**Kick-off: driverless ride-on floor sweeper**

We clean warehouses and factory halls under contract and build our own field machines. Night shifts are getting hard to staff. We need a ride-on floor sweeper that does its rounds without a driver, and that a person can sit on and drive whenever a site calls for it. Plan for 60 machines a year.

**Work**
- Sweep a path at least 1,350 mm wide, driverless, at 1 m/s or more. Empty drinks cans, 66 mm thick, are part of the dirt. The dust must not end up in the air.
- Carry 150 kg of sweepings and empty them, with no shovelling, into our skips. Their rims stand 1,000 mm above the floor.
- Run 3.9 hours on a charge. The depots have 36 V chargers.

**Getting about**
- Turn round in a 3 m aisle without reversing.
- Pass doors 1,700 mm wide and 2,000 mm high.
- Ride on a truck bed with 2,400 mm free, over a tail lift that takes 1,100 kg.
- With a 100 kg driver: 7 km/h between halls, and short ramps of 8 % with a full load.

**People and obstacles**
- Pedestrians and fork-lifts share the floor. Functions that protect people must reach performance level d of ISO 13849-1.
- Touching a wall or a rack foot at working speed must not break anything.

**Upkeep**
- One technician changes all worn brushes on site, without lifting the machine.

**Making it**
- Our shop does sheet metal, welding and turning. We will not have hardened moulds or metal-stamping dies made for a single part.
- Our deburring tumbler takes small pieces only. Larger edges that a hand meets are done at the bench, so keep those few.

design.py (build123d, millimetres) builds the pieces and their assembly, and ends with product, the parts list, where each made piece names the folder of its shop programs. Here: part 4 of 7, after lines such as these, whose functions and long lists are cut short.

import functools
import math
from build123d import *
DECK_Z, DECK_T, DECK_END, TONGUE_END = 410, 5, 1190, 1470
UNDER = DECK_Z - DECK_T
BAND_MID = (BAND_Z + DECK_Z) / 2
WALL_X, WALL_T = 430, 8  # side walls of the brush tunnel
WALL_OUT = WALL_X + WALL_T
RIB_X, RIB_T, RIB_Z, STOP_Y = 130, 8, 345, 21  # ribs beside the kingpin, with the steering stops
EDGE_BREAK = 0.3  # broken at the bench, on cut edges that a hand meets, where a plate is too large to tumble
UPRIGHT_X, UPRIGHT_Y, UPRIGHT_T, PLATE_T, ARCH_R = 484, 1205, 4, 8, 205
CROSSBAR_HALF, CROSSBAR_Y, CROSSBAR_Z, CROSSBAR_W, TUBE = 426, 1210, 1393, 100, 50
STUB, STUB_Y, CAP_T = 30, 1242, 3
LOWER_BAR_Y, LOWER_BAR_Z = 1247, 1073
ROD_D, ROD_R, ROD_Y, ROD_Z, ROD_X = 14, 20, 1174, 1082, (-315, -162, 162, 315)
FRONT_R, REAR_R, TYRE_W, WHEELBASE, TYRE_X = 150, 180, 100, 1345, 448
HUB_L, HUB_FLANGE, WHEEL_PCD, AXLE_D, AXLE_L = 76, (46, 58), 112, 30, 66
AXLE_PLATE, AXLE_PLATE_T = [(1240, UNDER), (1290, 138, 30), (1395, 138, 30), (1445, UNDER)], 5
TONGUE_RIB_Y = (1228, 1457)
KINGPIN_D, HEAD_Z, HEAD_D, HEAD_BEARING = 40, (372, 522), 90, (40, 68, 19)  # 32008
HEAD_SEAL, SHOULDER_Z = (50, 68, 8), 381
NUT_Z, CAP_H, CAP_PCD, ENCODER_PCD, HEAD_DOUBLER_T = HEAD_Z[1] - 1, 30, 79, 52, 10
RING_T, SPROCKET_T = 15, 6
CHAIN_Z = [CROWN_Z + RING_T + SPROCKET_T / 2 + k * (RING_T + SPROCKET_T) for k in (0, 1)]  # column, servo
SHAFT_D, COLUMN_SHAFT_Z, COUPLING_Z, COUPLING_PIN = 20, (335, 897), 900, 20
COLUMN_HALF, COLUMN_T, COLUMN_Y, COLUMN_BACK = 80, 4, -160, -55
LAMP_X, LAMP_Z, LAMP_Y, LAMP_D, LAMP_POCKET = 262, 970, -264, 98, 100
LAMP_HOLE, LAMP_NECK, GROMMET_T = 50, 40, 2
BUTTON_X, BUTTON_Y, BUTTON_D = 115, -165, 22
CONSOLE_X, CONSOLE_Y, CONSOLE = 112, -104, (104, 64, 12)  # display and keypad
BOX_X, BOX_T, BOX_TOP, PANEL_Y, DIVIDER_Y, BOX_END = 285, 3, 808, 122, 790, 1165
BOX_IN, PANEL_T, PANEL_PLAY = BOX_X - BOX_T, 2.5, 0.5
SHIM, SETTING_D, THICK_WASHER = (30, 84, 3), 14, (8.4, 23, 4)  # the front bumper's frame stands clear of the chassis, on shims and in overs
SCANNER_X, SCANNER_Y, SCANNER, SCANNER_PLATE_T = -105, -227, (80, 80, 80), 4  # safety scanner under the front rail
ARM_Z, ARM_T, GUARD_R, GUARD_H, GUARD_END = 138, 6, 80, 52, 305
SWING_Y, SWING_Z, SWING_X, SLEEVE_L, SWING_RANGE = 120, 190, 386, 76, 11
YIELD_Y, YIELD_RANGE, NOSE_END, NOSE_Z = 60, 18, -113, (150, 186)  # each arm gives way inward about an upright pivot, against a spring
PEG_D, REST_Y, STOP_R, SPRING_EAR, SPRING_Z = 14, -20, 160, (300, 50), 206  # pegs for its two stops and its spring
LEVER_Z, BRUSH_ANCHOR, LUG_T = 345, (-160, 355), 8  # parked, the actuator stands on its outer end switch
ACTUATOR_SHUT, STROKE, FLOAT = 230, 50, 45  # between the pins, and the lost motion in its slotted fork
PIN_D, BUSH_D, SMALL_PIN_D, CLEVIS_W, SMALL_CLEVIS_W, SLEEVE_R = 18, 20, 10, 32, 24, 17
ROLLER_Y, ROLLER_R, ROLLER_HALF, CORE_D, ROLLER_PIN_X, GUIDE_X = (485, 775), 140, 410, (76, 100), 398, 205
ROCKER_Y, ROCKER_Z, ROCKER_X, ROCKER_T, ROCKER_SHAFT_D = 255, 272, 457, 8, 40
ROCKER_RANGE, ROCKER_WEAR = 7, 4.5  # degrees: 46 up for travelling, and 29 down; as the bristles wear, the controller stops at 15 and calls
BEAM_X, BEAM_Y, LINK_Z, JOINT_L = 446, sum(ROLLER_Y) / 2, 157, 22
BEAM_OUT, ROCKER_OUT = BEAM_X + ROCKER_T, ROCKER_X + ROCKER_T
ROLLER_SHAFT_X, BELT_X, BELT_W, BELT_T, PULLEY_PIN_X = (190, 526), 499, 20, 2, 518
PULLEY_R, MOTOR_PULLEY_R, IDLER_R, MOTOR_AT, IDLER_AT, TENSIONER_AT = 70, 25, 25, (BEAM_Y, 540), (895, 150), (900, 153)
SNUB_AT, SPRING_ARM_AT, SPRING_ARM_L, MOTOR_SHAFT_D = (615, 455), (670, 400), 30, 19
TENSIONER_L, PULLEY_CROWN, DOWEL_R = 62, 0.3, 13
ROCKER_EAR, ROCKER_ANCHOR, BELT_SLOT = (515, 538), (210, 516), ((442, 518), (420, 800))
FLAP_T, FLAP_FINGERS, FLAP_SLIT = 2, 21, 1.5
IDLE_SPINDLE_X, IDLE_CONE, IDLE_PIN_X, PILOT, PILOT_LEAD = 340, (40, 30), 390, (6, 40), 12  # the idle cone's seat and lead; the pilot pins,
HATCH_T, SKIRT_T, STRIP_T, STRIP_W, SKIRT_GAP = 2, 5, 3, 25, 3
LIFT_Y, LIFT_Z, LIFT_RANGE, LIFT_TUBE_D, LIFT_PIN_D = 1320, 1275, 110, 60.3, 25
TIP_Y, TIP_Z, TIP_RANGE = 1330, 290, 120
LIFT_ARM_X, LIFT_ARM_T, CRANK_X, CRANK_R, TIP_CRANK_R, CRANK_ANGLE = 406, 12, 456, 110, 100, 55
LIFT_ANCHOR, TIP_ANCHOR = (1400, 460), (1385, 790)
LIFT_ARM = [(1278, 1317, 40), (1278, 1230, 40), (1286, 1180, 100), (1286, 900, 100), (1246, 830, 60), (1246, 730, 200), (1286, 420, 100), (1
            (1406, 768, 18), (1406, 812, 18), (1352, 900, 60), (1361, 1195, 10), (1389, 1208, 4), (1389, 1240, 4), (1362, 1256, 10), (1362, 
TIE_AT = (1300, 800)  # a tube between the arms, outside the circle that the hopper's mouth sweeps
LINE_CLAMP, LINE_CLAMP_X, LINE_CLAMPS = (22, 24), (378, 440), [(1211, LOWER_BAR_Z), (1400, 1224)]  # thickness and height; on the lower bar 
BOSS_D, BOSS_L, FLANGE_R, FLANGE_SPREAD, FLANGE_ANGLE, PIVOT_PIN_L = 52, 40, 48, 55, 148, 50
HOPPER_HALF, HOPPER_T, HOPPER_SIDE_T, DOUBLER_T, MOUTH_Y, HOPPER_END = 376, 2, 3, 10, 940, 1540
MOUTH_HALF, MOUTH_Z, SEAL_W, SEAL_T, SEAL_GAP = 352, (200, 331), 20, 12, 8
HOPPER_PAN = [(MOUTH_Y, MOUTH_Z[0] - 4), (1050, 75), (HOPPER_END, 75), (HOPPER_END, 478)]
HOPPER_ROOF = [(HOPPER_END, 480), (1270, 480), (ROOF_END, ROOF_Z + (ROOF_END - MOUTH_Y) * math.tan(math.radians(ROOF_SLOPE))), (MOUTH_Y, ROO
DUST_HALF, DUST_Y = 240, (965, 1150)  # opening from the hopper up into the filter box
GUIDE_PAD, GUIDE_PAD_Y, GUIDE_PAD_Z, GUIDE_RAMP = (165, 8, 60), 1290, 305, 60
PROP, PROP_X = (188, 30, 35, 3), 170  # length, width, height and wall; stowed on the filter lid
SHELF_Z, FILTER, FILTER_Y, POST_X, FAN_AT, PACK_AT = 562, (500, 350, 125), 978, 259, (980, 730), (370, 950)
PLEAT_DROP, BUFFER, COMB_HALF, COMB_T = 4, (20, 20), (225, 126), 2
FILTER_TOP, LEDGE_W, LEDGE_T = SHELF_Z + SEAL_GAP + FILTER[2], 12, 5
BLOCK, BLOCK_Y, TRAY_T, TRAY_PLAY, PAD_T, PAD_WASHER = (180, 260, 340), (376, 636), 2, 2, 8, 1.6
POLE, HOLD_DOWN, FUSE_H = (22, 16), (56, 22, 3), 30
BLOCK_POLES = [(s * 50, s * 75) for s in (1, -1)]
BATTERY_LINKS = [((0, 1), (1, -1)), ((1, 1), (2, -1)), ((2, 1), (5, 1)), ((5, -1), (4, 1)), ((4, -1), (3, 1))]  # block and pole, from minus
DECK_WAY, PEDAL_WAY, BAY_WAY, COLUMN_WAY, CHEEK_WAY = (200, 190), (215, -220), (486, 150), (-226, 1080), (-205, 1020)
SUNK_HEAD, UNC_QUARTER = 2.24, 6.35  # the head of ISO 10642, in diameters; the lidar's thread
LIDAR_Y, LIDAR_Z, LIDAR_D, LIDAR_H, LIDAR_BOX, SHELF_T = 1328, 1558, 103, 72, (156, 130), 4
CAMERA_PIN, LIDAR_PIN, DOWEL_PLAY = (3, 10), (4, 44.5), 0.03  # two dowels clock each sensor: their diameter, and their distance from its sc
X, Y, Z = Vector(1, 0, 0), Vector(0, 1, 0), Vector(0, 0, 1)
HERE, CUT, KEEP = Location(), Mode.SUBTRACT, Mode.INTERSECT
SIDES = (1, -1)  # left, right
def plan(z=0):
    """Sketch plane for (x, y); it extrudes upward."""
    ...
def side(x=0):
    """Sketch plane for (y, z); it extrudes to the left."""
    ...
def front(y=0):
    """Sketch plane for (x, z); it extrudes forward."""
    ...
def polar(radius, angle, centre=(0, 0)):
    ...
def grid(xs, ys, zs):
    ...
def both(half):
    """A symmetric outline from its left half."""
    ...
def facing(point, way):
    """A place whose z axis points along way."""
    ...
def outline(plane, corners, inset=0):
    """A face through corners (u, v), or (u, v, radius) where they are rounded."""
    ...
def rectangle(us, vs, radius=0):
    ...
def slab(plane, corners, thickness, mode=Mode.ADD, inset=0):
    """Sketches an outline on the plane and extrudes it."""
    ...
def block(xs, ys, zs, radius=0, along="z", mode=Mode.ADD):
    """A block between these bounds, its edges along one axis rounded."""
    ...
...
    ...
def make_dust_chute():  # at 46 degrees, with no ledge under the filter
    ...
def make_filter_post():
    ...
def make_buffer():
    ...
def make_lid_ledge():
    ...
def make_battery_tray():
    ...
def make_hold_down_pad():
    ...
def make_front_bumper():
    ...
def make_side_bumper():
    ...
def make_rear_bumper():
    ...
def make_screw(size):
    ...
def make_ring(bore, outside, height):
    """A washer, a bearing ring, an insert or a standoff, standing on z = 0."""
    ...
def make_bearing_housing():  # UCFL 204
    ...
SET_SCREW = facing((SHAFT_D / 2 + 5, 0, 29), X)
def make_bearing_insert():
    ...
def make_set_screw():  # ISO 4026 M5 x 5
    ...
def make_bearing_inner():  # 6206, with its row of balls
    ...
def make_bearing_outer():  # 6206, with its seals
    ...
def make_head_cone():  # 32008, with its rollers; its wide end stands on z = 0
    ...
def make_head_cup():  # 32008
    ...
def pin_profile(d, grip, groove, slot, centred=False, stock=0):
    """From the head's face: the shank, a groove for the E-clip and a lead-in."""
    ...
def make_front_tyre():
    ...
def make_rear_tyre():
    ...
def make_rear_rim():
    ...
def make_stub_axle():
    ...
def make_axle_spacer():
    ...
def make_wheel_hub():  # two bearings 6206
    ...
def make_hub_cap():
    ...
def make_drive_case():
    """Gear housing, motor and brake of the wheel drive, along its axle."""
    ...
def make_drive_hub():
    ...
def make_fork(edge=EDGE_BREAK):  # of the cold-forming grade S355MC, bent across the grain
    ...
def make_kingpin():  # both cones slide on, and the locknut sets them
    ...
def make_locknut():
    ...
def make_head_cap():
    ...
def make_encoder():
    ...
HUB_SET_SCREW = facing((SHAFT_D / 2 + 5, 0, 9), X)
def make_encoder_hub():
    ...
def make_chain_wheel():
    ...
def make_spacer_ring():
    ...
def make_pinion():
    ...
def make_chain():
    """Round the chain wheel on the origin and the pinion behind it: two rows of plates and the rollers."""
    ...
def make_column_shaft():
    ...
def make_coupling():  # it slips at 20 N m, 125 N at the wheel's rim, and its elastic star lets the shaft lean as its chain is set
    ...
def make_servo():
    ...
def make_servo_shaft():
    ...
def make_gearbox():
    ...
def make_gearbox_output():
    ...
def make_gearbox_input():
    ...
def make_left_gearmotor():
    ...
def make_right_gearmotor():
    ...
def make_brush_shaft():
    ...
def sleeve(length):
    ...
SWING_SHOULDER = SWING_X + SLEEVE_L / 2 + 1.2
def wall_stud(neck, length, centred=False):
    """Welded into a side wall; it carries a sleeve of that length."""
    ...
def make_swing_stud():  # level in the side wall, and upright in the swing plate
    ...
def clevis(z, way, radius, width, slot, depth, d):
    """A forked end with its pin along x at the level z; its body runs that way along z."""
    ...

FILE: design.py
def make_roller_shaft():  # the driven spindle
    x0, x1 = ROLLER_SHAFT_X
    with BuildPart() as p:
        boss((x0, 0, 0), X, SHAFT_D, x1 - x0)
        hole([(x, 0, -SHAFT_D) for x in (GUIDE_X, ROLLER_PIN_X)], Z, 8, 2 * SHAFT_D)
        hole((PULLEY_PIN_X, 0, -SHAFT_D), Z, 6, 2 * SHAFT_D)
    return p.part


def make_core_guide():  # deep in the roller's core, it keeps the spindle in line against the belt's pull
    r = CORE_D[0] / 2 - 0.2
    with BuildPart() as p:
        spun([(10.6, -15), (r - 6, -15), (r, -9), (r, 14), (r - 1, 15), (10.6, 15), (10.1, 14.5), (10.1, -14.5)])
        hole((0, -40, 0), Y, 8, 80)
    return p.part


def make_roller_hub():  # its disc keeps string from the bearing
    r = CORE_D[0] / 2 - 0.2
    with BuildPart() as p:
        spun([(10.6, -36), (r - 2, -36), (r, -34), (r, 0), (54, 0), (54, 7), (53, 8), (10.6, 8), (10.1, 7.5), (10.1, -35.5)])
        hole((0, -40, ROLLER_PIN_X - ROLLER_HALF), Y, 8, 80)
    return p.part


def make_idle_spindle():
    with BuildPart() as p:
        boss((IDLE_SPINDLE_X, 0, 0), X, SHAFT_D, BELT_X - IDLE_SPINDLE_X)
        hole((IDLE_PIN_X, 0, -SHAFT_D), Z, 8, 2 * SHAFT_D)
    return p.part


def make_idle_cone():  # it finds the roller's core from 18 off centre, and at any angle, as it has no drive pin; its disc keeps string from the bearing
    r, (seat, lead) = CORE_D[0] / 2 - 0.2, IDLE_CONE
    with BuildPart() as p:
        spun([(10.6, -seat - lead), (r - 18, -seat - lead), (r, -seat), (r, 0), (54, 0), (54, 7), (53, 8), (10.6, 8), (10.1, 7.5), (10.1, 0.5 - seat - lead)])
        hole((0, -40, IDLE_PIN_X - ROLLER_HALF), Y, 8, 80)
    return p.part


def pulley(radius, bore, hub, pin):
    """A crowned pulley, which keeps the flat belt in its middle."""
    w, end, edge = BELT_W / 2 + 1, ROLLER_SHAFT_X[1] - BELT_X, radius - PULLEY_CROWN
    spun([(bore / 2 + 0.5, -w), (edge - 0.5, -w), (edge, 0.5 - w), (radius, -w / 2), (radius, w / 2), (edge, w - 0.5), (edge - 0.5, w), (hub / 2, w), (hub / 2, end - 0.5), (hub / 2 - 0.5, end),
          (bore / 2 + 0.5, end), (bore / 2, end - 0.5), (bore / 2, 0.5 - w)])
    hole((0, -hub, PULLEY_PIN_X - BELT_X), Y, pin, 2 * hub)


def make_roller_pulley():
    with BuildPart() as p:
        pulley(PULLEY_R, SHAFT_D, 34, 6)
        hole(ring(45, 6, -BELT_W, 30), Z, 24, 2 * BELT_W)
    return p.part


def make_motor_pulley():
    with BuildPart() as p:
        pulley(MOTOR_PULLEY_R, MOTOR_SHAFT_D, 32, 5)
    return p.part


def make_belt():  # it runs under the front roller's pulley and over the rear one's, so that they turn against each other
    with BuildPart() as p:
        band(side(BELT_X - BELT_W / 2), [(MOTOR_AT, MOTOR_PULLEY_R), (SNUB_AT, -IDLER_R - BELT_T), ((ROLLER_Y[0], ROLLER_R), PULLEY_R), ((ROLLER_Y[1], ROLLER_R), -PULLEY_R - BELT_T), (IDLER_AT, IDLER_R)], 0, BELT_T, BELT_W)
    return p.part


def make_roller_motor():
    with BuildPart() as p:
        spun([(0, 0), (64, 0), (64, -14), (70, -14), (70, -108), (60, -112), (60, -128, 6), (0, -128)])
        block((-25, 25), (60, 92), (-90, -30), 5, "y")
        spun([(0, 0), (11.1, 0), (11.1, -20), (40.1, -20), (40.1, -100), (0, -100)], mode=CUT)
        MOTOR_SCREWS.tap(ROLLER_MOTOR)
    return p.part


def make_roller_rotor():
    r, seat, end = MOTOR_SHAFT_D / 2 - 0.01, 2 * BELT_X - ROLLER_SHAFT_X[1] - BEAM_X, BELT_X + BELT_W / 2 - BEAM_X
    with BuildPart() as p:
        spun([(0, end), (r, end), (r, seat), (11, seat), (11, -20.1), (40, -20.1), (40, -99.9), (0, -99.9)])
        hole((0, -10, MOTOR_PIN_X - BEAM_X), Y, 5, 20)
    return p.part


IDLER = (IDLER_AT[0] - TENSIONER_AT[0], IDLER_AT[1] - TENSIONER_AT[1])


def make_tensioner():  # an eccentric: a spanner on its hexagon takes up a new belt's tolerance, and its screw clamps it there
    z, w = BELT_X - BEAM_OUT, BELT_W / 2 + 3.1
    with BuildPart() as p:
        slab(plan(), [polar(30 / math.sqrt(3), 60 * k, IDLER) for k in range(6)], z - w)
        spun([(0, z - w), (14, z - w), (14, z + w), (16, z + w), (16, TENSIONER_L), (0, TENSIONER_L)], Pos(*IDLER, 0))
        TENSIONER_SCREW.clear(TENSIONER)
    return p.part


def make_spring_arm():  # its swing on the rubber spring is not drawn
    """It holds the slack strand at 200 N and wraps it 173 degrees round the motor pulley, which then pulls 290 N at a dusty friction of 0.3."""
    roller, z, w = (SNUB_AT[0] - SPRING_ARM_AT[0], SNUB_AT[1] - SPRING_ARM_AT[1]), BELT_X - BEAM_OUT, BELT_W / 2 + 3.1
    with BuildPart() as p:
        spun([(0, 0), (22, 0), (22, 5), (18, 5), (18, SPRING_ARM_L + 2), (0, SPRING_ARM_L + 2)])
        link(plan(SPRING_ARM_L - 6), [((0, 0), 20), (roller, 16)], 6)
        spun([(0, SPRING_ARM_L), (16, SPRING_ARM_L), (16, z - w), (14, z - w), (14, z + w), (16, z + w), (16, z + w + 3), (0, z + w + 3)], Pos(*roller, 0))
        SPRING_ARM_SCREW.clear(SPRING_ARM)
    return p.part


def make_idler():
    w = BELT_W / 2 + 1
    with BuildPart() as p:
        spun([(14.05, -w - 2), (IDLER_R + 4, -w - 2), (IDLER_R + 4, -w), (IDLER_R, -w), (IDLER_R, w), (IDLER_R + 4, w), (IDLER_R + 4, w + 2), (14.05, w + 2)])
    return p.part


def beam(rear, at):
    first = ROLLER_Y[0] - 75
    slab(side(-ROCKER_T / 2), [(BEAM_Y - 66, 250, 60), (first, 172, 20), (first, 118, 20), *rear], ROCKER_T)
    hole([(-ROCKER_T / 2, y, ROLLER_R) for y in ROLLER_Y], X, 26, ROCKER_T)
    hole([(-ROCKER_T / 2, *pin) for pin in PARALLEL_PINS[:2]], X, 25.4, ROCKER_T)
    ROLLER_BEARING_SCREWS.tap(at)


def make_drive_beam(edge=EDGE_BREAK):
    y, z = MOTOR_AT
    with BuildPart() as p:
        beam([(835, 118, 60), (922, 126, 18), (922, 180, 18), (y + 66, 250, 60), (y + 66, z + 66, 55), (y - 66, z + 66, 55)], BEAMS[0])
        block((-ROCKER_T, ROCKER_T), (y - 13, y + 13), (z - 13, z + 100), 12, "x", CUT)  # the motor's shaft drops in here
        break_edges(p.part, ROCKER_T, edge)
        MOTOR_SCREWS.clear(BEAMS[0])
        TENSIONER_SCREW.tap(BEAMS[0])
        SPRING_ARM_SCREW.tap(BEAMS[0])
    return p.part


def make_idle_beam(edge=EDGE_BREAK):
    with BuildPart() as p:
        beam([(ROLLER_Y[1] + 75, 118, 20), (ROLLER_Y[1] + 75, 172, 20), (BEAM_Y + 66, 250, 60), (BEAM_Y + 24, ROCKER_Z + 26, 20), (BEAM_Y - 24, ROCKER_Z + 26, 20)], BEAMS[1])
        block((-ROCKER_T, ROCKER_T), (BEAM_Y - 55, BEAM_Y + 55), (LINK_Z + 36, LINK_Z + 76), 19, "x", CUT)  # hand hold
        break_edges(p.part, ROCKER_T, edge)
    return p.part


def rocker(top, at, play):
    rear, fore, low, high = BEAM_Y + 27, ROCKER_Y - 27, ROCKER_Z - 27, ROCKER_Z + 27
    slab(side(-ROCKER_T / 2), [(fore, high, 26), (fore, low, 26), (rear, low, 26), (rear, high, 26), *top], ROCKER_T)
    hole((-ROCKER_T / 2, BEAM_Y, ROCKER_Z), X, 34.4, ROCKER_T)
    hole([(-ROCKER_T / 2, ROCKER_Y, ROCKER_Z + s * DOWEL_R) for s in SIDES], X, DOWEL[0] + play, ROCKER_T)
    ROCKER_SCREWS.clear(at)


def make_drive_rocker():
    (y, z), foot = ROCKER_EAR, ROCKER_Z + 27
    with BuildPart() as p:
        rocker([(y - 20, foot, 30), (y + 12, z + 12, 11), (y - 12, z + 12, 11), (y - 95, foot, 30)], ROCKERS[0], DOWEL_PLAY)
        hole((-ROCKER_T / 2, y, z), X, SMALL_PIN_D, ROCKER_T)
    return p.part


PILOT_SEATS, PILOT_PLAY = [along_x(ROCKER_Y, ROCKER_Z + s * DOWEL_R, ROCKER_T / 2) for s in SIDES], 0.2


def make_idle_rocker():  # it slides off its pilot pins together with the idle beam, the link, the hatch and both idle spindles
    with BuildPart() as p:
        rocker([], ROCKERS[1], PILOT_PLAY)
        for seat in PILOT_SEATS:
            spun([(0, -PILOT_LEAD / 2), (PILOT_LEAD / 2, 0), (0, 0)], seat, CUT)
    return p.part


def make_level_link():  # arched over the front roller's bearing
    fore, rear, arch, y = ROCKER_Y - 26, BEAM_Y + 26, LINK_Z + 42, ROLLER_Y[0]
    with BuildPart() as p:
        slab(side(-ROCKER_T / 2), [(fore, LINK_Z + 26, 24), (fore, LINK_Z - 26, 24), (ROCKER_Y + 25, LINK_Z - 26, 24), (y - 75, arch, 40), (y + 65, arch, 30), (BEAM_Y - 22, LINK_Z - 26, 24),
                                   (rear, LINK_Z - 26, 24), (rear, LINK_Z + 22, 24), (y + 85, arch + 26, 50), (y - 95, arch + 26, 60)], ROCKER_T)
        hole([(-ROCKER_T / 2, *pin) for pin in PARALLEL_PINS[1:]], X, 34.4, ROCKER_T)
    return p.part


def make_joint_sleeve():
    with BuildPart() as p:
        sleeve(JOINT_L)
    return p.part


def make_beam_stud():  # welded in from the beam's inner face
    with BuildPart() as p:
        spun([(0, -ROCKER_T - 2), (14, -ROCKER_T - 2), (14.5, -ROCKER_T - 1.5), (14.5, -ROCKER_T), (12.5, -ROCKER_T), (12.5, 0), *pin_profile(PIN_D, JOINT_L + 2.5, 12, 1.5)])
    return p.part


def make_link_stud():
    with BuildPart() as p:
        wall_stud(BEAM_OUT - WALL_OUT, JOINT_L)
    return p.part


def make_rocker_shaft():
    with BuildPart() as p:
        boss((-ROCKER_X, 0, 0), X, ROCKER_SHAFT_D, 2 * ROCKER_X)
        for place in ROCKER_HOLES:
            blind_thread(place, *ROCKER_THREAD)
        for place in DOWEL_HOLES:  # dowels carry the torque from one rocker to the other
            spun([(0, 0), (DOWEL[0] / 2, 0), (DOWEL[0] / 2, -DOWEL_DEPTH), (0, -DOWEL_DEPTH - 1.8)], place, CUT)
    return p.part


def make_rocker_bush():
    r, collar = ROCKER_SHAFT_D / 2 + 0.1, ROCKER_X - WALL_OUT - 0.6
    with BuildPart() as p:
        spun([(r + 0.5, -20), (23, -20), (24, -19), (24, 0), (29, 0), (29, collar - 0.5), (28.5, collar), (r + 0.5, collar), (r, collar - 0.5), (r, -19.5)])
    return p.part


def make_hatch(edge=EDGE_BREAK):
    with BuildPart() as p:
        slab(side(-HATCH_T / 2), rectangle((TUNNEL_MID - 334, TUNNEL_MID + 334), (62, 300), 8), HATCH_T)
        break_edges(p.part, HATCH_T, edge)
        for y in ROLLER_Y:  # the shafts rise and sink in these slots
            down, up = ((BEAM_Y - ROCKER_Y) * math.radians(angle) + 15 for angle in (ROCKER_WEAR, ROCKER_RANGE))
            block((-5, 5), (y - 17, y + 15), (ROLLER_R - down, ROLLER_R + up), 14, "x", CUT)
        HATCH_SCREWS.clear(HATCHES[0])
        SIDE_SKIRT_SCREWS.tap(HATCHES[0])
    return p.part


def skirt(size, low, thickness, pattern, place):
    length, screws = size
    block((-length / 2, length / 2), (low, screws + STRIP_W / 2), (0, thickness), 3)
    pattern.clear(place)


def make_end_skirt():
    with BuildPart() as p:
        skirt(END_SKIRT, SKIRT_GAP, SKIRT_T, END_SKIRT_SCREWS, END_SKIRTS[1])
    return p.part


def make_front_flap():  # thin and slit into fingers, which an empty can folds back
    length, screws = END_SKIRT
    with BuildPart() as p:
        skirt(END_SKIRT, SKIRT_GAP, FLAP_T, FLAP_SCREWS, END_SKIRTS[0])
        for k in range(1, FLAP_FINGERS):
            x = length * (k / FLAP_FINGERS - 0.5)
            block((x - FLAP_SLIT / 2, x + FLAP_SLIT / 2), (0, screws - STRIP_W / 2), (0, FLAP_T), 0.7, mode=CUT)
    return p.part


def make_side_skirt():
    with BuildPart() as p:
        skirt(SIDE_SKIRT, SKIRT_GAP, SKIRT_T, SIDE_SKIRT_SCREWS, SIDE_SKIRTS[0])
    return p.part


def make_end_strip(edge=EDGE_BREAK):
    with BuildPart() as p:
        skirt(END_SKIRT, END_SKIRT[1] - STRIP_W / 2, STRIP_T, END_SKIRT_SCREWS, END_SKIRTS[1])
        break_edges(p.part, STRIP_T, edge)
    return p.part


def make_side_strip(edge=EDGE_BREAK):
    with BuildPart() as p:
        skirt(SIDE_SKIRT, SIDE_SKIRT[1] - STRIP_W / 2, STRIP_T, SIDE_SKIRT_SCREWS, SIDE_SKIRTS[0])
        break_edges(p.part, STRIP_T, edge)
    return p.part


# ---------------------------------------------------------------- hopper and lift

LIFT_TUBE_HALF, LIFT_TUBE_WALL = UPRIGHT_X - 8, 4


def make_lift_tube():  # pipe 60.3 x 4
    with BuildPart() as p:
        boss((-LIFT_TUBE_HALF, 0, 0), X, LIFT_TUBE_D, 2 * LIFT_TUBE_HALF)
        hole((-LIFT_TUBE_HALF, 0, 0), X, LIFT_TUBE_D - 2 * LIFT_TUBE_WALL, 2 * LIFT_TUBE_HALF)
    return p.part


def make_arm_tie():  # of the same pipe
    with BuildPart() as p:
        boss((-LIFT_ARM_IN, 0, 0), X, LIFT_TUBE_D, 2 * LIFT_ARM_IN)
        hole((-LIFT_ARM_IN, 0, 0), X, LIFT_TUBE_D - 2 * LIFT_TUBE_WALL, 2 * LIFT_ARM_IN)
    return p.part


LINE_CLAMP_HOLE, LINE_CLAMP_THREAD = facing((0, LINE_CLAMPS[1][0] - LINE_CLAMP[0] / 2, LINE_CLAMPS[1][1]), Y), (6, 12)

def make_lift_arm(edge=EDGE_BREAK):  # widest at the tie, where half of a side push of 2.3 kN on the hopper strains it to 200 MPa
    x = -LIFT_ARM_T / 2
    with BuildPart() as p:
        slab(side(x), LIFT_ARM, LIFT_ARM_T)
        break_edges(p.part, LIFT_ARM_T, edge)
        for (y, z), d in (((LIFT_Y, LIFT_Z), LIFT_TUBE_D + 0.4), ((TIP_Y, TIP_Z), LIFT_PIN_D + DOWEL_PLAY), (TIP_ANCHOR, PIN_D), (TIE_AT, 14)):  # the last vents the tie
            hole((x, y, z), X, d, LIFT_ARM_T)
        blind_thread(LINE_CLAMP_HOLE, *LINE_CLAMP_THREAD)
        TIP_PIVOT_SCREWS.tap(Pos(LIFT_ARM_X, 0, 0))
    return p.part


def make_lift_crank():
    with BuildPart() as p:
        link(plan(-LIFT_ARM_T / 2), [((0, 0), 39), ((CRANK_R, 0), 21)], LIFT_ARM_T)
        hole((0, 0, -LIFT_ARM_T / 2), Z, LIFT_TUBE_D + 0.4, LIFT_ARM_T)
        hole((CRANK_R, 0, -LIFT_ARM_T / 2), Z, BUSH_D, LIFT_ARM_T)
    return p.part


def make_pivot_boss():
    r = BOSS_D / 2
    with BuildPart() as p:
        spun([(14.5, -BOSS_L), (r - 1, -BOSS_L), (r, 1 - BOSS_L), (r, -1), (r - 1, 0), (14.5, 0), (14, -0.5), (14, 0.5 - BOSS_L)])
    return p.part


def make_pivot_pin():
    r = LIFT_PIN_D / 2 - 0.03
    with BuildPart() as p:
        spun([(0, PLATE_T - PIVOT_PIN_L), (r - 1, PLATE_T - PIVOT_PIN_L), (r, PLATE_T - PIVOT_PIN_L + 1), (r, PLATE_T - 1), (r - 1, PLATE_T), (0, PLATE_T)])
    return p.part


TIP_SHAFT_HOLES, TIP_SHAFT_THREAD = [along_x(0, 0, s * LIFT_ARM_OUT, s) for s in SIDES], (8, 18)


def make_tip_shaft():  # bright bar h9; it runs through the hopper and is screwed to both flanges, so the arms cannot spread
    with BuildPart() as p:
        boss((-LIFT_ARM_OUT, 0, 0), X, LIFT_PIN_D, 2 * LIFT_ARM_OUT)
        for place in TIP_SHAFT_HOLES:
            blind_thread(place, *TIP_SHAFT_THREAD)
    return p.part


def pivot_flange(bore, screw_d):
    link(plan(), [((0, 0), 23), *[(point, 13) for point in FLANGE_HOLES]], PLATE_T)
    hole((0, 0, 0), Z, bore, PLATE_T)
    hole([(*point, 0) for point in FLANGE_HOLES], Z, screw_d, PLATE_T)


def make_lift_flange():  # tapped, as it lies behind the upright's skin
    with BuildPart() as p:
        pivot_flange(LIFT_PIN_D + 0.2, 8)
    return p.part


def make_tip_flange():  # its face is flush, and slides on a guide pad
    with BuildPart() as p:
        pivot_flange(9, 9)
        TIP_PIVOT_SCREWS.sink(PIVOTS[2])
        TIP_SHAFT_SCREWS.sink(PIVOTS[2])
    return p.part


def make_guide_pad():  # its ramp leads the hopper in between the side walls, and it keeps it there within 2
    length, t, height = GUIDE_PAD
    ramp = t / 2 * math.tan(math.radians(GUIDE_RAMP))
    with BuildPart() as p:
        slab(plan(-height / 2), [(0, -t / 2), (length + ramp, -t / 2), (length - ramp, t / 2), (0, t / 2)], height)
        GUIDE_PAD_SCREWS.sink(GUIDE_PADS[0], 1)
    return p.part


def make_prop():
    """Laid over the rod of a raised lift cylinder, it stands between barrel and fork; its knob then goes into the flange, behind the rod, and keeps it on."""
    length, width, height, t = PROP
    with BuildPart() as p:
        block((-length / 2, length / 2), (-width / 2, width / 2), (0, height))
        block((-length / 2, length / 2), (t - width / 2, width / 2 - t), (t, height), mode=CUT)
        KNOBS.clear(PROPS[0])
        hole((length / 4, width / 2, height - 6.5), -Y, KNOBS.d, t)
    return p.part


HOPPER_IN = HOPPER_HALF - HOPPER_SIDE_T


def make_hopper_pan(edge=EDGE_BREAK):
    with BuildPart() as p:
        folded(side(-HOPPER_IN), [(MOUTH_Y, HOPPER_PAN[0][1]), (MOUTH_Y + 22, HOPPER_PAN[0][1]), *HOPPER_PAN[1:]], HOPPER_T, HOPPER_T, 2 * HOPPER_IN)
        break_edges(p.part, HOPPER_T, edge)
    return p.part


def make_hopper_roof(edge=EDGE_BREAK):
    with BuildPart() as p:
        folded(side(-HOPPER_IN), HOPPER_ROOF, HOPPER_T, HOPPER_T, 2 * HOPPER_IN)
        break_edges(p.part, HOPPER_T, edge)
        slab(ROOF.offset(-HOPPER_T), rectangle((-DUST_HALF, DUST_HALF), ROOF_WINDOW, 15), HOPPER_T, CUT)
    return p.part


def make_hopper_side(edge=EDGE_BREAK):
    with BuildPart() as p:
        slab(side(-HOPPER_SIDE_T / 2), [(MOUTH_Y, HOPPER_PAN[0][1] - 22), (HOPPER_PAN[1][0] - 16, HOPPER_PAN[1][1] - 3, 5), (HOPPER_END, HOPPER_PAN[1][1] - 3, 3), *HOPPER_ROOF], HOPPER_SIDE_T)
        break_edges(p.part, HOPPER_SIDE_T, edge)
        hole((-5, TIP_Y, TIP_Z), X, BOSS_D + 0.4, 10)
    return p.part


def make_hopper_doubler():
    with BuildPart() as p:
        slab(side(-DOUBLER_T / 2), rectangle((TIP_Y - 70, TIP_Y + 110), (TIP_Z - 70, TIP_Z + 130), 30), DOUBLER_T)
        hole((-DOUBLER_T / 2, TIP_Y, TIP_Z), X, BOSS_D + 0.4, DOUBLER_T)
        hole((-DOUBLER_T / 2, *TIP_PIN), X, 25.4, DOUBLER_T)
    return p.part


EYE_W = 19
TIP_SHOULDER = LIFT_ARM_X - EYE_W / 2 - 0.2


def make_tip_stud():
    neck = TIP_SHOULDER - HOPPER_HALF
    with BuildPart() as p:
        spun([(0, -neck), (12, -neck), (12.5, 0.5 - neck), (12.5, DOUBLER_T - neck), (14.5, DOUBLER_T - neck), (14.5, 0), *pin_profile(PIN_D, EYE_W + 0.5, 12, 1.5)])
    return p.part


def make_mouth_frame():
    with BuildPart() as p:
        slab(front(MOUTH_Y), rectangle((-HOPPER_HALF, HOPPER_HALF), (MOUTH_Z[0] - 26, HOPPER_ROOF[-1][1] + 3), 4), 3)
        slab(front(MOUTH_Y), rectangle((-MOUTH_HALF, MOUTH_HALF), MOUTH_Z, 12), 3, CUT)
    return p.part


def seal(plane, us, vs):
    slab(plane, rectangle((us[0] - SEAL_W, us[1] + SEAL_W), (vs[0] - SEAL_W, vs[1] + SEAL_W), 15 + SEAL_W), SEAL_T)
    slab(plane, rectangle(us, vs, 15), SEAL_T, CUT)


def make_mouth_seal():
    with BuildPart() as p:
        seal(front(MOUTH_Y - 3), (-MOUTH_HALF, MOUTH_HALF), MOUTH_Z)
    return p.part


def make_dust_seal():
    with BuildPart() as p:
        seal(ROOF, (-DUST_HALF, DUST_HALF), ROOF_WINDOW)
    return p.part


def make_filter_seal():
    u, v = FILTER[0] / 2 - SEAL_W, FILTER[1] / 2 - SEAL_W
    with BuildPart() as p:
        seal(plan(), (-u, u), (-v, v))
    return p.part


LIFT_BARREL, LIFT_PORTS, TIP_BARREL, TIP_PORTS = 600, (300, 550), 372, (70, 312)


def barrel(d, rod, length, depth, bore):
    clevis(0, 1, d / 2 - 3, CLEVIS_W, LIFT_ARM_T + 0.6, depth, PIN_D)
    spun([(0, depth + 8), (d / 2, depth + 8), (d / 2, length - 3), (d / 2 - 3, length), (0, length)])
    hole((0, 0, length - bore), Z, rod + 0.2, bore)


def make_lift_barrel():
    with BuildPart() as p:
        barrel(50, 22, LIFT_BARREL, 36, 320)
        boss([(0, 0, z) for z in LIFT_PORTS], -Y, 20, 38)  # ports G1/4
    return p.part


def make_lift_rod():
    with BuildPart() as p:
        clevis(0, -1, 20, CLEVIS_W, LIFT_ARM_T + 0.6, 104, PIN_D)
        boss((0, 0, -112), -Z, 22, 330)
    return p.part


def make_tip_barrel():
    with BuildPart() as p:
        barrel(40, 18, TIP_BARREL, 28, 310)
        boss([(0, 0, z) for z in TIP_PORTS], Y, 20, 33)  # ports G1/4
    return p.part


def make_tip_rod():
    with BuildPart() as p:
        boss((-EYE_W / 2, 0, 0), X, 36, EYE_W)
        boss((0, 0, -12), -Z, 18, 340)
        hole((-EYE_W / 2, 0, 0), X, PIN_D, EYE_W)
    return p.part


VALVE_X = (-28, 28)


def make_power_pack():
    with BuildPart() as p:
        block((-60, 60), (-182, 182), (0, 6), 8)
        block((-55, 55), (-35, 35), (6, 135), 4)  # pump and valve block
        boss((0, -35, 72), -Y, 112, 120)  # motor
        block((-58, 58), (35, 155), (10, 130), 22, "y")  # tank
        for x in VALVE_X:  # a 4/3 valve for the lift and one for the tip, each with a coil at both ends
            block((x - 23, x + 23), (-30, 30), (135, 185), 3)
            boss((x, -78, 162), Y, 38, 156)
        boss((0, 110, 130), Z, 30, 16)
        PACK_SCREWS.clear(PACK)
    return p.part


# ---------------------------------------------------------------- filter, fan and battery

def make_filter():
    w, d, h = FILTER
    with BuildPart() as p:
        block((-w / 2, w / 2), (-d / 2, d / 2), (0, h))
        pleats = [(x, h - PLEAT_DROP - 10 * (k % 2)) for k, x in enumerate(range(20 - w // 2, w // 2 - 19, 10))]
        slab(front(d / 2 - 20), [*pleats, (pleats[-1][0], h + 1), (pleats[0][0], h + 1)], d - 40, CUT)
    return p.part


def make_shaker():
    with BuildPart() as p:
        block((-40, 40), (-55, 55), (0, 6), 6)
        block((-30, 30), (-22, 22), (6, 30))
        spun([(0, -75), (30, -75, 8), (30, -45), (34, -45), (34, 45), (30, 45), (30, 75, 8), (0, 75)], facing((0, 0, 46), X))
        SHAKER_SCREWS.clear(SHAKER)
    return p.part


def make_fan():
    with BuildPart() as p:
        spun([(0, 0), (88, 0), (88, 62, 6), (46, 62), (46, 168, 8), (0, 168)])
        block((-130, 0), (-88, -30), (6, 58), 4, "x")  # outlet, toward the louvres
        spun([(0, 0), (42, 0), (42, 14), (80, 14), (80, 54), (6.1, 54), (6.1, 80), (25.1, 80), (25.1, 150), (0, 150)], mode=CUT)
        block((-130, 0), (-80, -36), (14, 54), 2, "x", CUT)
        FAN_SCREWS.tap(FAN)
    return p.part


def make_impeller():
    with BuildPart() as p:
        spun([(0, 30), (10, 30), (18, 48), (62, 48), (62, 52), (6, 52), (6, 80.1), (25, 80.1), (25, 149.9), (0, 149.9)])
        add([Rot(0, 0, 40 * k) * Pos(28, 0, 0) * Rot(0, 0, 35) * Solid.make_box(35, 2, 30, Plane((0, -1, 18))) for k in range(9)])
    return p.part


def make_battery():
    w, d, h = BLOCK
    with BuildPart() as p:
        block((-w / 2, w / 2), (-d / 2, d / 2), (0, h), 8)
        chamfer(p.faces().sort_by(Axis.Z)[0].edges(), 3)
        boss([(*pole, h) for pole in BLOCK_POLES], Z, *POLE)
        hole([(*pole, h + POLE[1]) for pole in BLOCK_POLES], -Z, 8, 14)
        for s in SIDES:  # handles
            block((-18, 18), (s * 35, s * 100), (h, h + 8), 10)
    return p.part


def pole_top(k, s):
    """The place on the rear (s = 1) or front pole of a block."""
    return BLOCKS[k] * Pos(s * BLOCK_POLES[0][0], s * BLOCK_POLES[0][1], BLOCK[2] + POLE[1])


def make_pole_cap():  # drawn unstretched; its cable leaves along x
    r = POLE[0] / 2
    with BuildPart() as p:
        spun([(r - 0.3, -14), (r + 3, -14), (r + 3, 7, 3), (0, 7), (0, 4), (r - 0.3, 4)])
        block((0, r + 4), (-5.5, 5.5), (-14, 3.5), mode=CUT)
    return p.part


def make_main_fuse():  # in its insulating cover, screwed into the plus pole
    with BuildPart() as p:
        block((-16, 16), (-18, 18), (0, FUSE_H), 5)
        boss((0, 0, 0), -Z, 8, 12)
    return p.part


def make_isolator():
    """Behind the front panel, with its two studs in an insulating hood."""
    with BuildPart() as p:
        block((-30, 30), (-34, 34), (-PANEL_T - 46, -PANEL_T), 8)
        boss((0, 0, -PANEL_T), Z, 24, PANEL_T + 8)
        block((-5, 5), (-11, 11), (8, 26), 4)
        ISOLATOR_SCREWS.tap(ISOLATOR)
    return p.part


# ---------------------------------------------------------------- seat, controls, lamps and sensors

def make_seat():
    with BuildPart() as p:
        with BuildPart() as cushion:
            block((-225, 225), (0, 450), (58, 150), 60)
            fillet(cushion.faces().sort_by(Axis.Z)[-1].edges(), 35)
        back = Plane((0, 425, 85), x_dir=X, z_dir=(0, -math.cos(math.radians(13)), math.sin(math.radians(13))))
        with BuildPart() as rest:
            slab(back.offset(-45), both([(222, 0, 45), (208, 392, 115)]), 95)
            fillet(rest.edges().filter_by(back), 30)
            panel = both([(150, 70, 30), (142, 322, 75)])
            extrude(outline(back.offset(46), panel) - outline(back.offset(46), panel, 5), 6, dir=back.z_dir, mode=CUT)  # seam round the middle pad
        block((-190, 190), (15, 440), (30, 60), 30)
        for s in SIDES:
            block((s * 132, s * 168), (0, 440), (0, 32), 3, "y")  # slide rails
            slab(side(s * 238 - 22), [(200, 262, 12), (200, 290, 12), (490, 290, 15), (490, 198, 25), (400, 198, 30), (330, 255, 40)], 44)  # armrests
            boss((s * 180, 462, 235), X * s, 44, 40)
        SEAT_SCREWS.tap(SEAT)
    return p.part


def make_pedal():
    with BuildPart() as p:
        block((-52, 52), (-70, 90), (0, 6), 10)
        slab(side(-18), [(-60, 6), (70, 6), (-40, 62), (-60, 50)], 36)
        slab(side(-32), [(88, 6), (92, 18, 3), (-68, 100, 3), (-73, 90, 3)], 64)
        slab(side(-18), [(60, 6), (88, 6), (-50, 80), (-50, 40)], 36)
        PEDAL_SCREWS.clear(PEDALS[0])
    return p.part


def make_lamp():  # its neck is pushed into a grommet, with the lead on its axis
    r, neck = LAMP_D / 2, LAMP_NECK / 2 + 0.4
    with BuildPart() as p:
        spun([(0, -14), (neck - 2, -14), (neck, -12), (neck, GROMMET_T), (r - 2, GROMMET_T), (r, 4), (r, 20, 2), (r - 5, 20), (r - 5, 14), (0, 14)])
    return p.part


def make_lens():
    r = LAMP_D / 2 - 5
    with BuildPart() as p:
        spun([(0, 14), (r, 14), (r, 20), (r / 2, 26, 120), (0, 26)])
    return p.part


def make_dash_stop():
    with BuildPart() as p:
        spun([(0, -40), (BUTTON_D / 2, -40), (BUTTON_D / 2, 0), (15, 0), (15, 6), (9, 6), (9, 12), (20, 12), (20, 24, 8), (0, 24)])
    return p.part


def make_key_switch():
    with BuildPart() as p:
        spun([(0, -40), (BUTTON_D / 2, -40), (BUTTON_D / 2, 0), (15, 0), (15, 7, 2), (0, 7)])
        block((-1.5, 1.5), (-10, 10), (6, 26), 5, "x")
    return p.part


def console(keys):
    """A flat control unit with its plug underneath; keys are (x, y, width, depth)."""
    width, depth, height = CONSOLE
    block((-width / 2, width / 2), (-depth / 2, depth / 2), (0, height), 8)
    boss((0, 0, 0), -Z, 16, 14)
    for x, y, w, d in keys:
        block((x - w / 2, x + w / 2), (y - d / 2, y + d / 2), (height, height + 1.5), 3)
    CONSOLE_SCREWS.tap(CONSOLES[0])


def make_display():  # charge, state and faults, over keys for mode, start, reset, direction and horn
    with BuildPart() as p:
        console([(0, -9, 88, 34), *[(x, 20, 14, 12) for x in range(-36, 37, 18)]])
    return p.part


def make_keypad():  # rollers, side brushes, fan, shaker, lamps and sweeping height; hopper up and down, which keep it level, and tip and back; these four run only while held
    with BuildPart() as p:
        console([(x, y, 18, 14) for x in (-36, -12, 12, 36) for y in (-19, 0, 19)])
    return p.part


def make_scanner():  # it hangs head down and scans the floor ahead, 135 above it
    width, depth, height = SCANNER
    with BuildPart() as p:
        block((-width / 2, width / 2), (-depth / 2, depth / 2), (-44, 0), 8)
        spun([(0, -height), (36, -height, 2), (36, 6 - height), (30, -44), (0, -44)])
        SCANNER_SCREWS.tap(SCANNER_AT)
    return p.part


def make_charge_plug():
    with BuildPart() as p:
        block((-28, 28), (-45, 20), (0, 25), 4)
        for s in SIDES:
            block((s * 3, s * 24), (-45, -15), (3, 22), mode=CUT)
        PLUG_SCREWS.clear(CHARGE_PLUG)
    return p.part


def make_beacon():
    with BuildPart() as p:
        block((-32, 32), (-78, 0), (-54, 42), 12)
        chamfer(p.faces().sort_by(Axis.Z)[-1].edges(), 5)
        MAST_SCREWS[0].tap(BEACON)
    return p.part


def make_beacon_cap():
    with BuildPart() as p:
        spun([(0, 42), (26, 42), (26, 64, 5), (0, 64)], Pos(0, -44, 0))
    return p.part


def make_front_camera():
    with BuildPart() as p:
        slab(side(-46), [(0, -28), (0, 26), (-58, 26, 6), (-82, -8, 6), (-62, -28, 4)], 92)
        slab(front(1), both([(38, -28), (46, -14), (46, 10), (34, 26)]), 90, KEEP)
        boss([(x, -66, 8) for x in (-22, 0, 22)], (0, -0.82, 0.57), 13, 7)
        MAST_SCREWS[1].tap(FRONT_CAMERA)
    return p.part


def make_camera():
    with BuildPart() as p:
        block((-48, 48), (-15, 15), (0, 30), 9, "y")
        for s in SIDES:
            block((-41, 41), (s * 13.5, s * 15), (7, 23), 6, "y", CUT)
        hole([(x, -13.5, 15) for x in (-28, -6, 12, 28)], Y, 11, 1.5)
        for x in (-26, 0, 26):  # vents
            block((x - 8, x + 8), (11.5, 13.5), (11, 19), 2, "y", CUT)
        hole((0, 0, 0), Z, 6, 9)
        hole([(s * CAMERA_PIN[1], 0, 0) for s in SIDES], Z, CAMERA_PIN[0], 5)
    return p.part


def make_lidar():
    r = LIDAR_D / 2
    with BuildPart() as p:
        spun([(0, 0), (r, 0, 2), (r, 19), (0, 19)])
        spun([(0, 19), (30, 19), (30, 57), (r, 57), (r, LIDAR_H, 4), (0, LIDAR_H)])
        hole((0, 0, 0), Z, UNC_QUARTER, 9)
        hole([(s * LIDAR_PIN[1], 0, 0) for s in SIDES], Z, LIDAR_PIN[0], 6)
    return p.part


def make_junction_box():
    with BuildPart() as p:
        block((-72, 72), (-61, 61), (0, 126), 8, "y")
        block((22, 25), (-62, -59), (0, 126), mode=CUT)  # seam between its two lids
        block((47, 53), (-63, -61), (20, 106), 2.5, "y")  # rib
        boss(grid((-63, 63), [-61], (9, 117)), -Y, 8, 2.5)  # lid screws
        hole((-30, -61, 52), Y, 7, 2)
        JUNCTION_SCREWS.tap(Pos(0, LIDAR_Y, LIDAR_FLOOR))
    return p.part


def make_stop_box():
    with BuildPart() as p:
        block((-25, 25), (-52, 52), (0, 4), 4)
        block((-24, 24), (-36, 36), (0, 48), 6)
        STOP_SCREWS.clear(STOP_BOX)
    return p.part


def make_stop_button():
    with BuildPart() as p:
        spun([(0, 48), (13, 48), (13, 62), (20, 62), (20, 76, 8), (0, 76)])
    return p.part


def make_aerial():
    with BuildPart() as p:
        block((-46, 46), (-20, 20), (0, 4), 6)
        block((-31, 31), (-18, 18), (0, 28), 8, "x")
        for x in range(-22, 23, 11):  # ribbed face
            block((x - 4, x + 4), (-18, -16), (8, 19), 2, "y", CUT)
        AERIAL_SCREWS.clear(AERIAL)
    return p.part


def make_unit(unit, fins=0, studs=0, rows=2):
    """An electrical unit on two feet, with cooling fins or power studs on its face and a socket below."""
    length, height, depth = unit[2:]
    with BuildPart() as p:
        block((-length / 2, length / 2), (-height / 2, height / 2), (0, UNIT_FOOT), 3)
        block((13 - length / 2, length / 2 - 13), (-height / 2, height / 2), (0, depth), 4)
        for k in range(fins):
            x = (k - (fins - 1) / 2) * (length - 44) / fins
            block((x - 3, x + 3), (-height, height), (depth - 9, depth), mode=CUT)
        if studs:
            boss([(*unit_stud(unit, k, studs), depth) for k in range(studs)], Z, 11, 9)
        if rows:
            block((-16, 16), (-height / 2 - 8, -height / 2), (12, 16 + 8 * rows), 3, "y")
        hole([(*point, 0) for point in unit_holes(unit)], Z, 4.5, UNIT_FOOT)
    return p.part


def unit_stud(unit, k, count):
    return (k - (count - 1) / 2) * (unit[2] - 26) / count, 0


# ---------------------------------------------------------------- assembly

def pinned(rams, width):
    """Places of the pins at both ends of actuators or cylinders, their heads toward the middle."""
    return [along_x(*pin, x - math.copysign(width / 2, x), math.copysign(1, x)) for x, *pins in rams for pin in pins]


def copies(places, piece):
    return [place * piece for place in places]

def screws(size):
    return copies(Screws.of(size), make_screw(size))


TURNED = Rot(0, 0, 180)
ACTUATOR_PINS, CYLINDER_PINS = pinned(ACTUATORS, SMALL_CLEVIS_W), pinned(CYLINDERS, CLEVIS_W)[:5]
SWING_STUDS = [along_x(SWING_Y, SWING_Z, s * SWING_SHOULDER, -s) for s in SIDES]
YIELD_STUDS = [pivot * Pos(0, 0, WALL_X - SWING_SHOULDER) for pivot in YIELD_PIVOTS]
SWING_SLEEVES = [*[along_x(SWING_Y, SWING_Z, s * SWING_X) for s in SIDES], *[stud * Pos(0, 0, SLEEVE_L / 2 + 1.2) for stud in YIELD_STUDS]]
STOP_PEGS = [Pos(s * x, y, ARM_Z) for s in SIDES for x, y in (REST_PEG, STOP_PEG)]
SPRING_PEGS = [Pos(s * x, y, z) for s in SIDES for (x, y), z in ((NOSE_PEG, NOSE_Z[0]), (SPRING_EAR, ARM_Z))]
ARM_SPRINGS = [facing((s * NOSE_PEG[0], NOSE_PEG[1], SPRING_Z), (s * (SPRING_EAR[0] - NOSE_PEG[0]), SPRING_EAR[1] - NOSE_PEG[1], 0)) * Pos(0, 0, PEG_D / 2) for s in SIDES]
TIP_STUD = along_x(*TIP_PIN, TIP_SHOULDER)
BEAM_STUDS, LINK_STUDS = ([along_x(*pin, s * BEAM_OUT, s) for s in SIDES for pin in pins] for pins in (PARALLEL_PINS[:2], PARALLEL_PINS[2:]))
JOINT_SLEEVES = [stud * Pos(0, 0, JOINT_L / 2 + 1.2) for stud in BEAM_STUDS + LINK_STUDS]
BIG_CLIPS = [*[pin * Pos(0, 0, CLEVIS_W + 0.6) for pin in CYLINDER_PINS], TIP_STUD * Pos(0, 0, EYE_W + 0.6), *[stud * Pos(0, 0, SLEEVE_L + 2.6) for stud in SWING_STUDS],
             *[stud * Pos(0, 0, JOINT_L + 2.6) for stud in BEAM_STUDS + LINK_STUDS], *[stud * Pos(0, 0, SLEEVE_L + 2.6) * Rot(0, 0, 90) for stud in YIELD_STUDS]]
IDLE_SPINDLES = [roller * TURNED for roller in ROLLERS]
HEAD_BEARINGS = [Pos(0, 0, SHOULDER_Z), Pos(0, 0, NUT_Z) * Rot(180, 0, 0)]
WHEEL_BEARINGS = [wheel * Pos(0, 0, z) for wheel in REAR_WHEELS for z in (0, AXLE_L - 16)]
WHEEL_MIDDLES = [wheel * Pos(0, 0, TYRE_W / 2) for wheel in REAR_WHEELS]
DOWELS = [Pos(0, ROCKER_Y, ROCKER_Z) * place * Pos(0, 0, ROCKER_T - DOWEL[1]) for place in DOWEL_HOLES]
BUMPER_WASHERS = [place * Pos(0, 0, -THICK_WASHER[2]) for place in GUSSET_SCREWS.places + STAY_SCREWS.places]
FLANGE_BEARINGS = [COLUMN_BEARING, *ROLLER_BEARINGS]
BUTTONS = [Pos(s * BUTTON_X, BUTTON_Y, DASH_TOP) for s in SIDES]
LEDGES = [Pos(s * (BOX_IN - LEDGE_W / 2), 0, BOX_TOP - SEAL_GAP) for s in SIDES]
GROMMETS = [*[Pos(s * x, y, DECK_Z) for s in SIDES for x, y in (PEDAL_WAY, BAY_WAY)], *[along_x(*COLUMN_WAY, s * COLUMN_HALF, s) for s in SIDES], Pos(0, COLUMN_WAY[0], DASH_TOP)]


def ram(rams, k, end):
    """The place of a ram's case (end 0) or rod (end 1); motors and ports turn away from what is near."""
    x, start, stop = rams[k]
    place = aimed(x, start, stop) * Rot(0, 0, 180 * (stop[1] < start[1]))
    return place * Pos(0, 0, end * math.dist(start, stop))


def link_way(pole, other):
    """The way in which a battery link leaves its pole; the one between the rows leaves sideways, to arch over the hold-down."""
    return (pole_top(*other).position - pole_top(*pole).position).normalized() if pole[0] // 3 == other[0] // 3 else -X


ACTUATOR_RODS = [ram(ACTUATORS, k, 1) * Pos(0, 0, -slack) for k, slack in enumerate((0, 0, FLOAT))]  # the side brushes push on their rods, and the rollers pull
MINUS_POLE, PLUS_POLE = (0, -1), (3, -1)
CAPPED_POLES = [(MINUS_POLE, -Y), *[(a, link_way(a, b)) for pair in BATTERY_LINKS for a, b in (pair, pair[::-1])]]


if __name__ == "__main__":
    shape = {
        "Drive case": make_drive_case(), "Gearbox input": make_gearbox_input(), "Left gearmotor": make_left_gearmotor(), "Right gearmotor": make_right_gearmotor(),
        "Brush shaft": make_brush_shaft(), "Roller motor": make_roller_motor(), "Fan": make_fan(), "Seat": make_seat(), "Beacon": make_beacon(), "Front camera": make_front_camera(),
        "Camera": make_camera(), "Junction box": make_junction_box(), "Front bumper": make_front_bumper(), "Side bumper": make_side_bumper(), "Rear bumper": make_rear_bumper(),
        "Battery": make_battery(), "Buffer": make_buffer(), "Isolator": make_isolator(), "Display": make_display(), "Keypad": make_keypad(), "Scanner": make_scanner(), "Door pull": make_door_pull(),
    }
    assembly = Compound(children=[
        HERE * make_deck(),  # Deck-1
        *copies([HERE, flipped(BAND_MID)], make_band()),  # Band
        *copies(WALLS, make_side_wall()),  # Side wall
        HERE * make_tunnel_front(),  # Tunnel front-1
        HERE * make_tunnel_rear(),  # Tunnel rear-1
        HERE * make_hood(),  # Hood-1
        HERE * make_dust_seat(),  # Dust seat-1
        *copies([Pos(s * (DUST_HALF + SEAL_W + 4), 0, 0) for s in SIDES], make_seat_cheek()),  # Seat cheek
        *copies([Pos(s * RIB_X, 0, 0) for s in SIDES], make_deck_rib()),  # Deck rib
        HERE * make_head_doubler(),  # Head doubler-1
        *copies([Pos(s * WALL_OUT, y, 0) * Rot(0, 0, 90 - 90 * s) for s in SIDES for y in TONGUE_RIB_Y], make_tongue_rib()),  # Tongue rib
        *copies([Pos(s * (WALL_OUT + AXLE_PLATE_T / 2), 0, 0) for s in SIDES], make_axle_plate()),  # Axle plate
        Pos(0, 0, HEAD_Z[0]) * make_head_tube(),  # Head tube-1
        *copies(REAR_WHEELS, make_stub_axle()),  # Stub axle
        *copies(SWING_STUDS + YIELD_STUDS, make_swing_stud()),  # Swing stud
        *copies(LINK_STUDS, make_link_stud()),  # Link stud
        *copies([Pos(s * SWING_X, BRUSH_ANCHOR[0], UNDER) * Rot(0, 180, 0) for s in SIDES], make_brush_lug()),  # Brush lug
        Pos(ACTUATORS[2][0], ROCKER_ANCHOR[0], DECK_Z) * make_rocker_lug(),  # Rocker lug-1
        *copies([Pos(s * CRANK_X, LIFT_ANCHOR[0], DECK_Z) for s in SIDES], make_cylinder_lug()),  # Cylinder lug
        HERE * make_belt_shield(),  # Belt shield-1
        HERE * make_column(),  # Column-1
        HERE * make_left_box_wall(),  # Left box wall-1
        HERE * make_right_box_wall(),  # Right box wall-1
        HERE * make_divider(),  # Divider-1
        HERE * make_rear_wall(),  # Rear wall-1
        HERE * make_filter_shelf(),  # Filter shelf-1
        HERE * make_dust_chute(),  # Dust chute-1
        *copies([Pos(s * POST_X, FILTER_Y, SHELF_Z) for s in SIDES], make_filter_post()),  # Filter post
        *copies(LEDGES, make_lid_ledge()),  # Lid ledge
        *copies([Pos(s * (BOX_IN - PAD_T / 2), *PAD_AT) for s in SIDES], make_hold_down_pad()),  # Hold-down pad
        HERE * make_battery_tray(),  # Battery tray-1
        *copies(UPRIGHT_PLATES, make_upright_plate()),  # Upright plate
        HERE * make_left_upright(),  # Left upright-1
        HERE * make_right_upright(),  # Right upright-1
        Pos(0, LOWER_BAR_Y, LOWER_BAR_Z) * make_lower_bar(),  # Lower bar-1
        Pos(0, CROSSBAR_Y, CROSSBAR_Z) * make_crossbar(),  # Crossbar-1
        *copies([Pos(s * (CROSSBAR_HALF + CAP_T / 2), CROSSBAR_Y, CROSSBAR_Z) for s in SIDES], make_crossbar_cap()),  # Crossbar cap
        *copies([Pos(s * (CROSSBAR_HALF + CAP_T + UPRIGHT_X) / 2, STUB_Y, CROSSBAR_Z) for s in SIDES], make_crossbar_stub()),  # Crossbar stub
        *copies([Pos(x, ROD_Y, ROD_Z + ROD_DROP) for x in ROD_X], make_guard_rod()),  # Guard rod
        HERE * make_lidar_shelf(),  # Lidar shelf-1

        *copies(HUBS, make_wheel_hub()),  # Wheel hub
        *copies(WHEEL_BEARINGS, make_bearing_inner()),  # Wheel bearing inner
        *copies(WHEEL_BEARINGS, make_bearing_outer()),  # Wheel bearing outer
        *copies([wheel * Pos(0, 0, 16) for wheel in REAR_WHEELS], make_axle_spacer()),  # Axle spacer
        *copies([wheel * Pos(0, 0, AXLE_L) for wheel in REAR_WHEELS], make_ring(13, 37, 3)),  # Axle washer
        *copies([hub * Pos(0, 0, HUB_L) for hub in HUBS], make_hub_cap()),  # Hub cap
        *copies(WHEEL_MIDDLES, make_rear_rim()),  # Rear rim
        *copies(WHEEL_MIDDLES, make_rear_tyre()),  # Rear tyre

        FORK * make_fork(),  # Fork-1
        FORK * make_kingpin(),  # Kingpin-1
        *copies([FORK * Pos(0, 0, z - SPROCKET_T / 2 - RING_T) for z in CHAIN_Z], make_spacer_ring()),  # Spacer ring
        *copies([FORK * Pos(0, 0, z) for z in CHAIN_Z], make_chain_wheel()),  # Chain wheel
        DRIVE * shape["Drive case"],  # Drive case-1
        DRIVE * make_drive_hub(),  # Drive hub-1
        DRIVE * make_front_tyre(),  # Front tyre-1
        *copies(HEAD_BEARINGS, make_head_cone()),  # Head bearing inner
        *copies(HEAD_BEARINGS, make_head_cup()),  # Head bearing outer
        Pos(0, 0, HEAD_Z[0]) * make_ring(HEAD_SEAL[0] + 0.06, HEAD_SEAL[1] + 0.06, HEAD_SEAL[2]),  # Head seal-1
        Pos(0, 0, NUT_Z) * make_locknut(),  # Locknut-1
        HEAD_CAP * make_head_cap(),  # Head cap-1
        ENCODER * make_encoder(),  # Encoder-1
        ENCODER * make_encoder_hub(),  # Encoder hub-1
        *copies([Pos(0, 0, CHAIN_Z[0]) * TURNED, Pos(0, 0, CHAIN_Z[1])], make_chain()),  # Chain
        *copies(PINIONS, make_pinion()),  # Pinion
        COLUMN_AT * make_column_shaft(),  # Column shaft-1
        COLUMN_AT * Pos(0, 0, COUPLING_Z) * make_coupling(),  # Column coupling-1
        *copies(FLANGE_BEARINGS, make_bearing_housing()),  # Bearing housing
        *copies(FLANGE_BEARINGS, make_bearing_insert()),  # Bearing insert
        *copies([*[at * SET_SCREW for at in FLANGE_BEARINGS], ENCODER * HUB_SET_SCREW], make_set_screw()),  # Set screw
        SERVO * make_servo(),  # Steering servo-1
        SERVO * make_servo_shaft(),  # Servo shaft-1
        GEARBOX * make_gearbox(),  # Column gearbox-1
        GEARBOX * make_gearbox_output(),  # Gearbox output-1
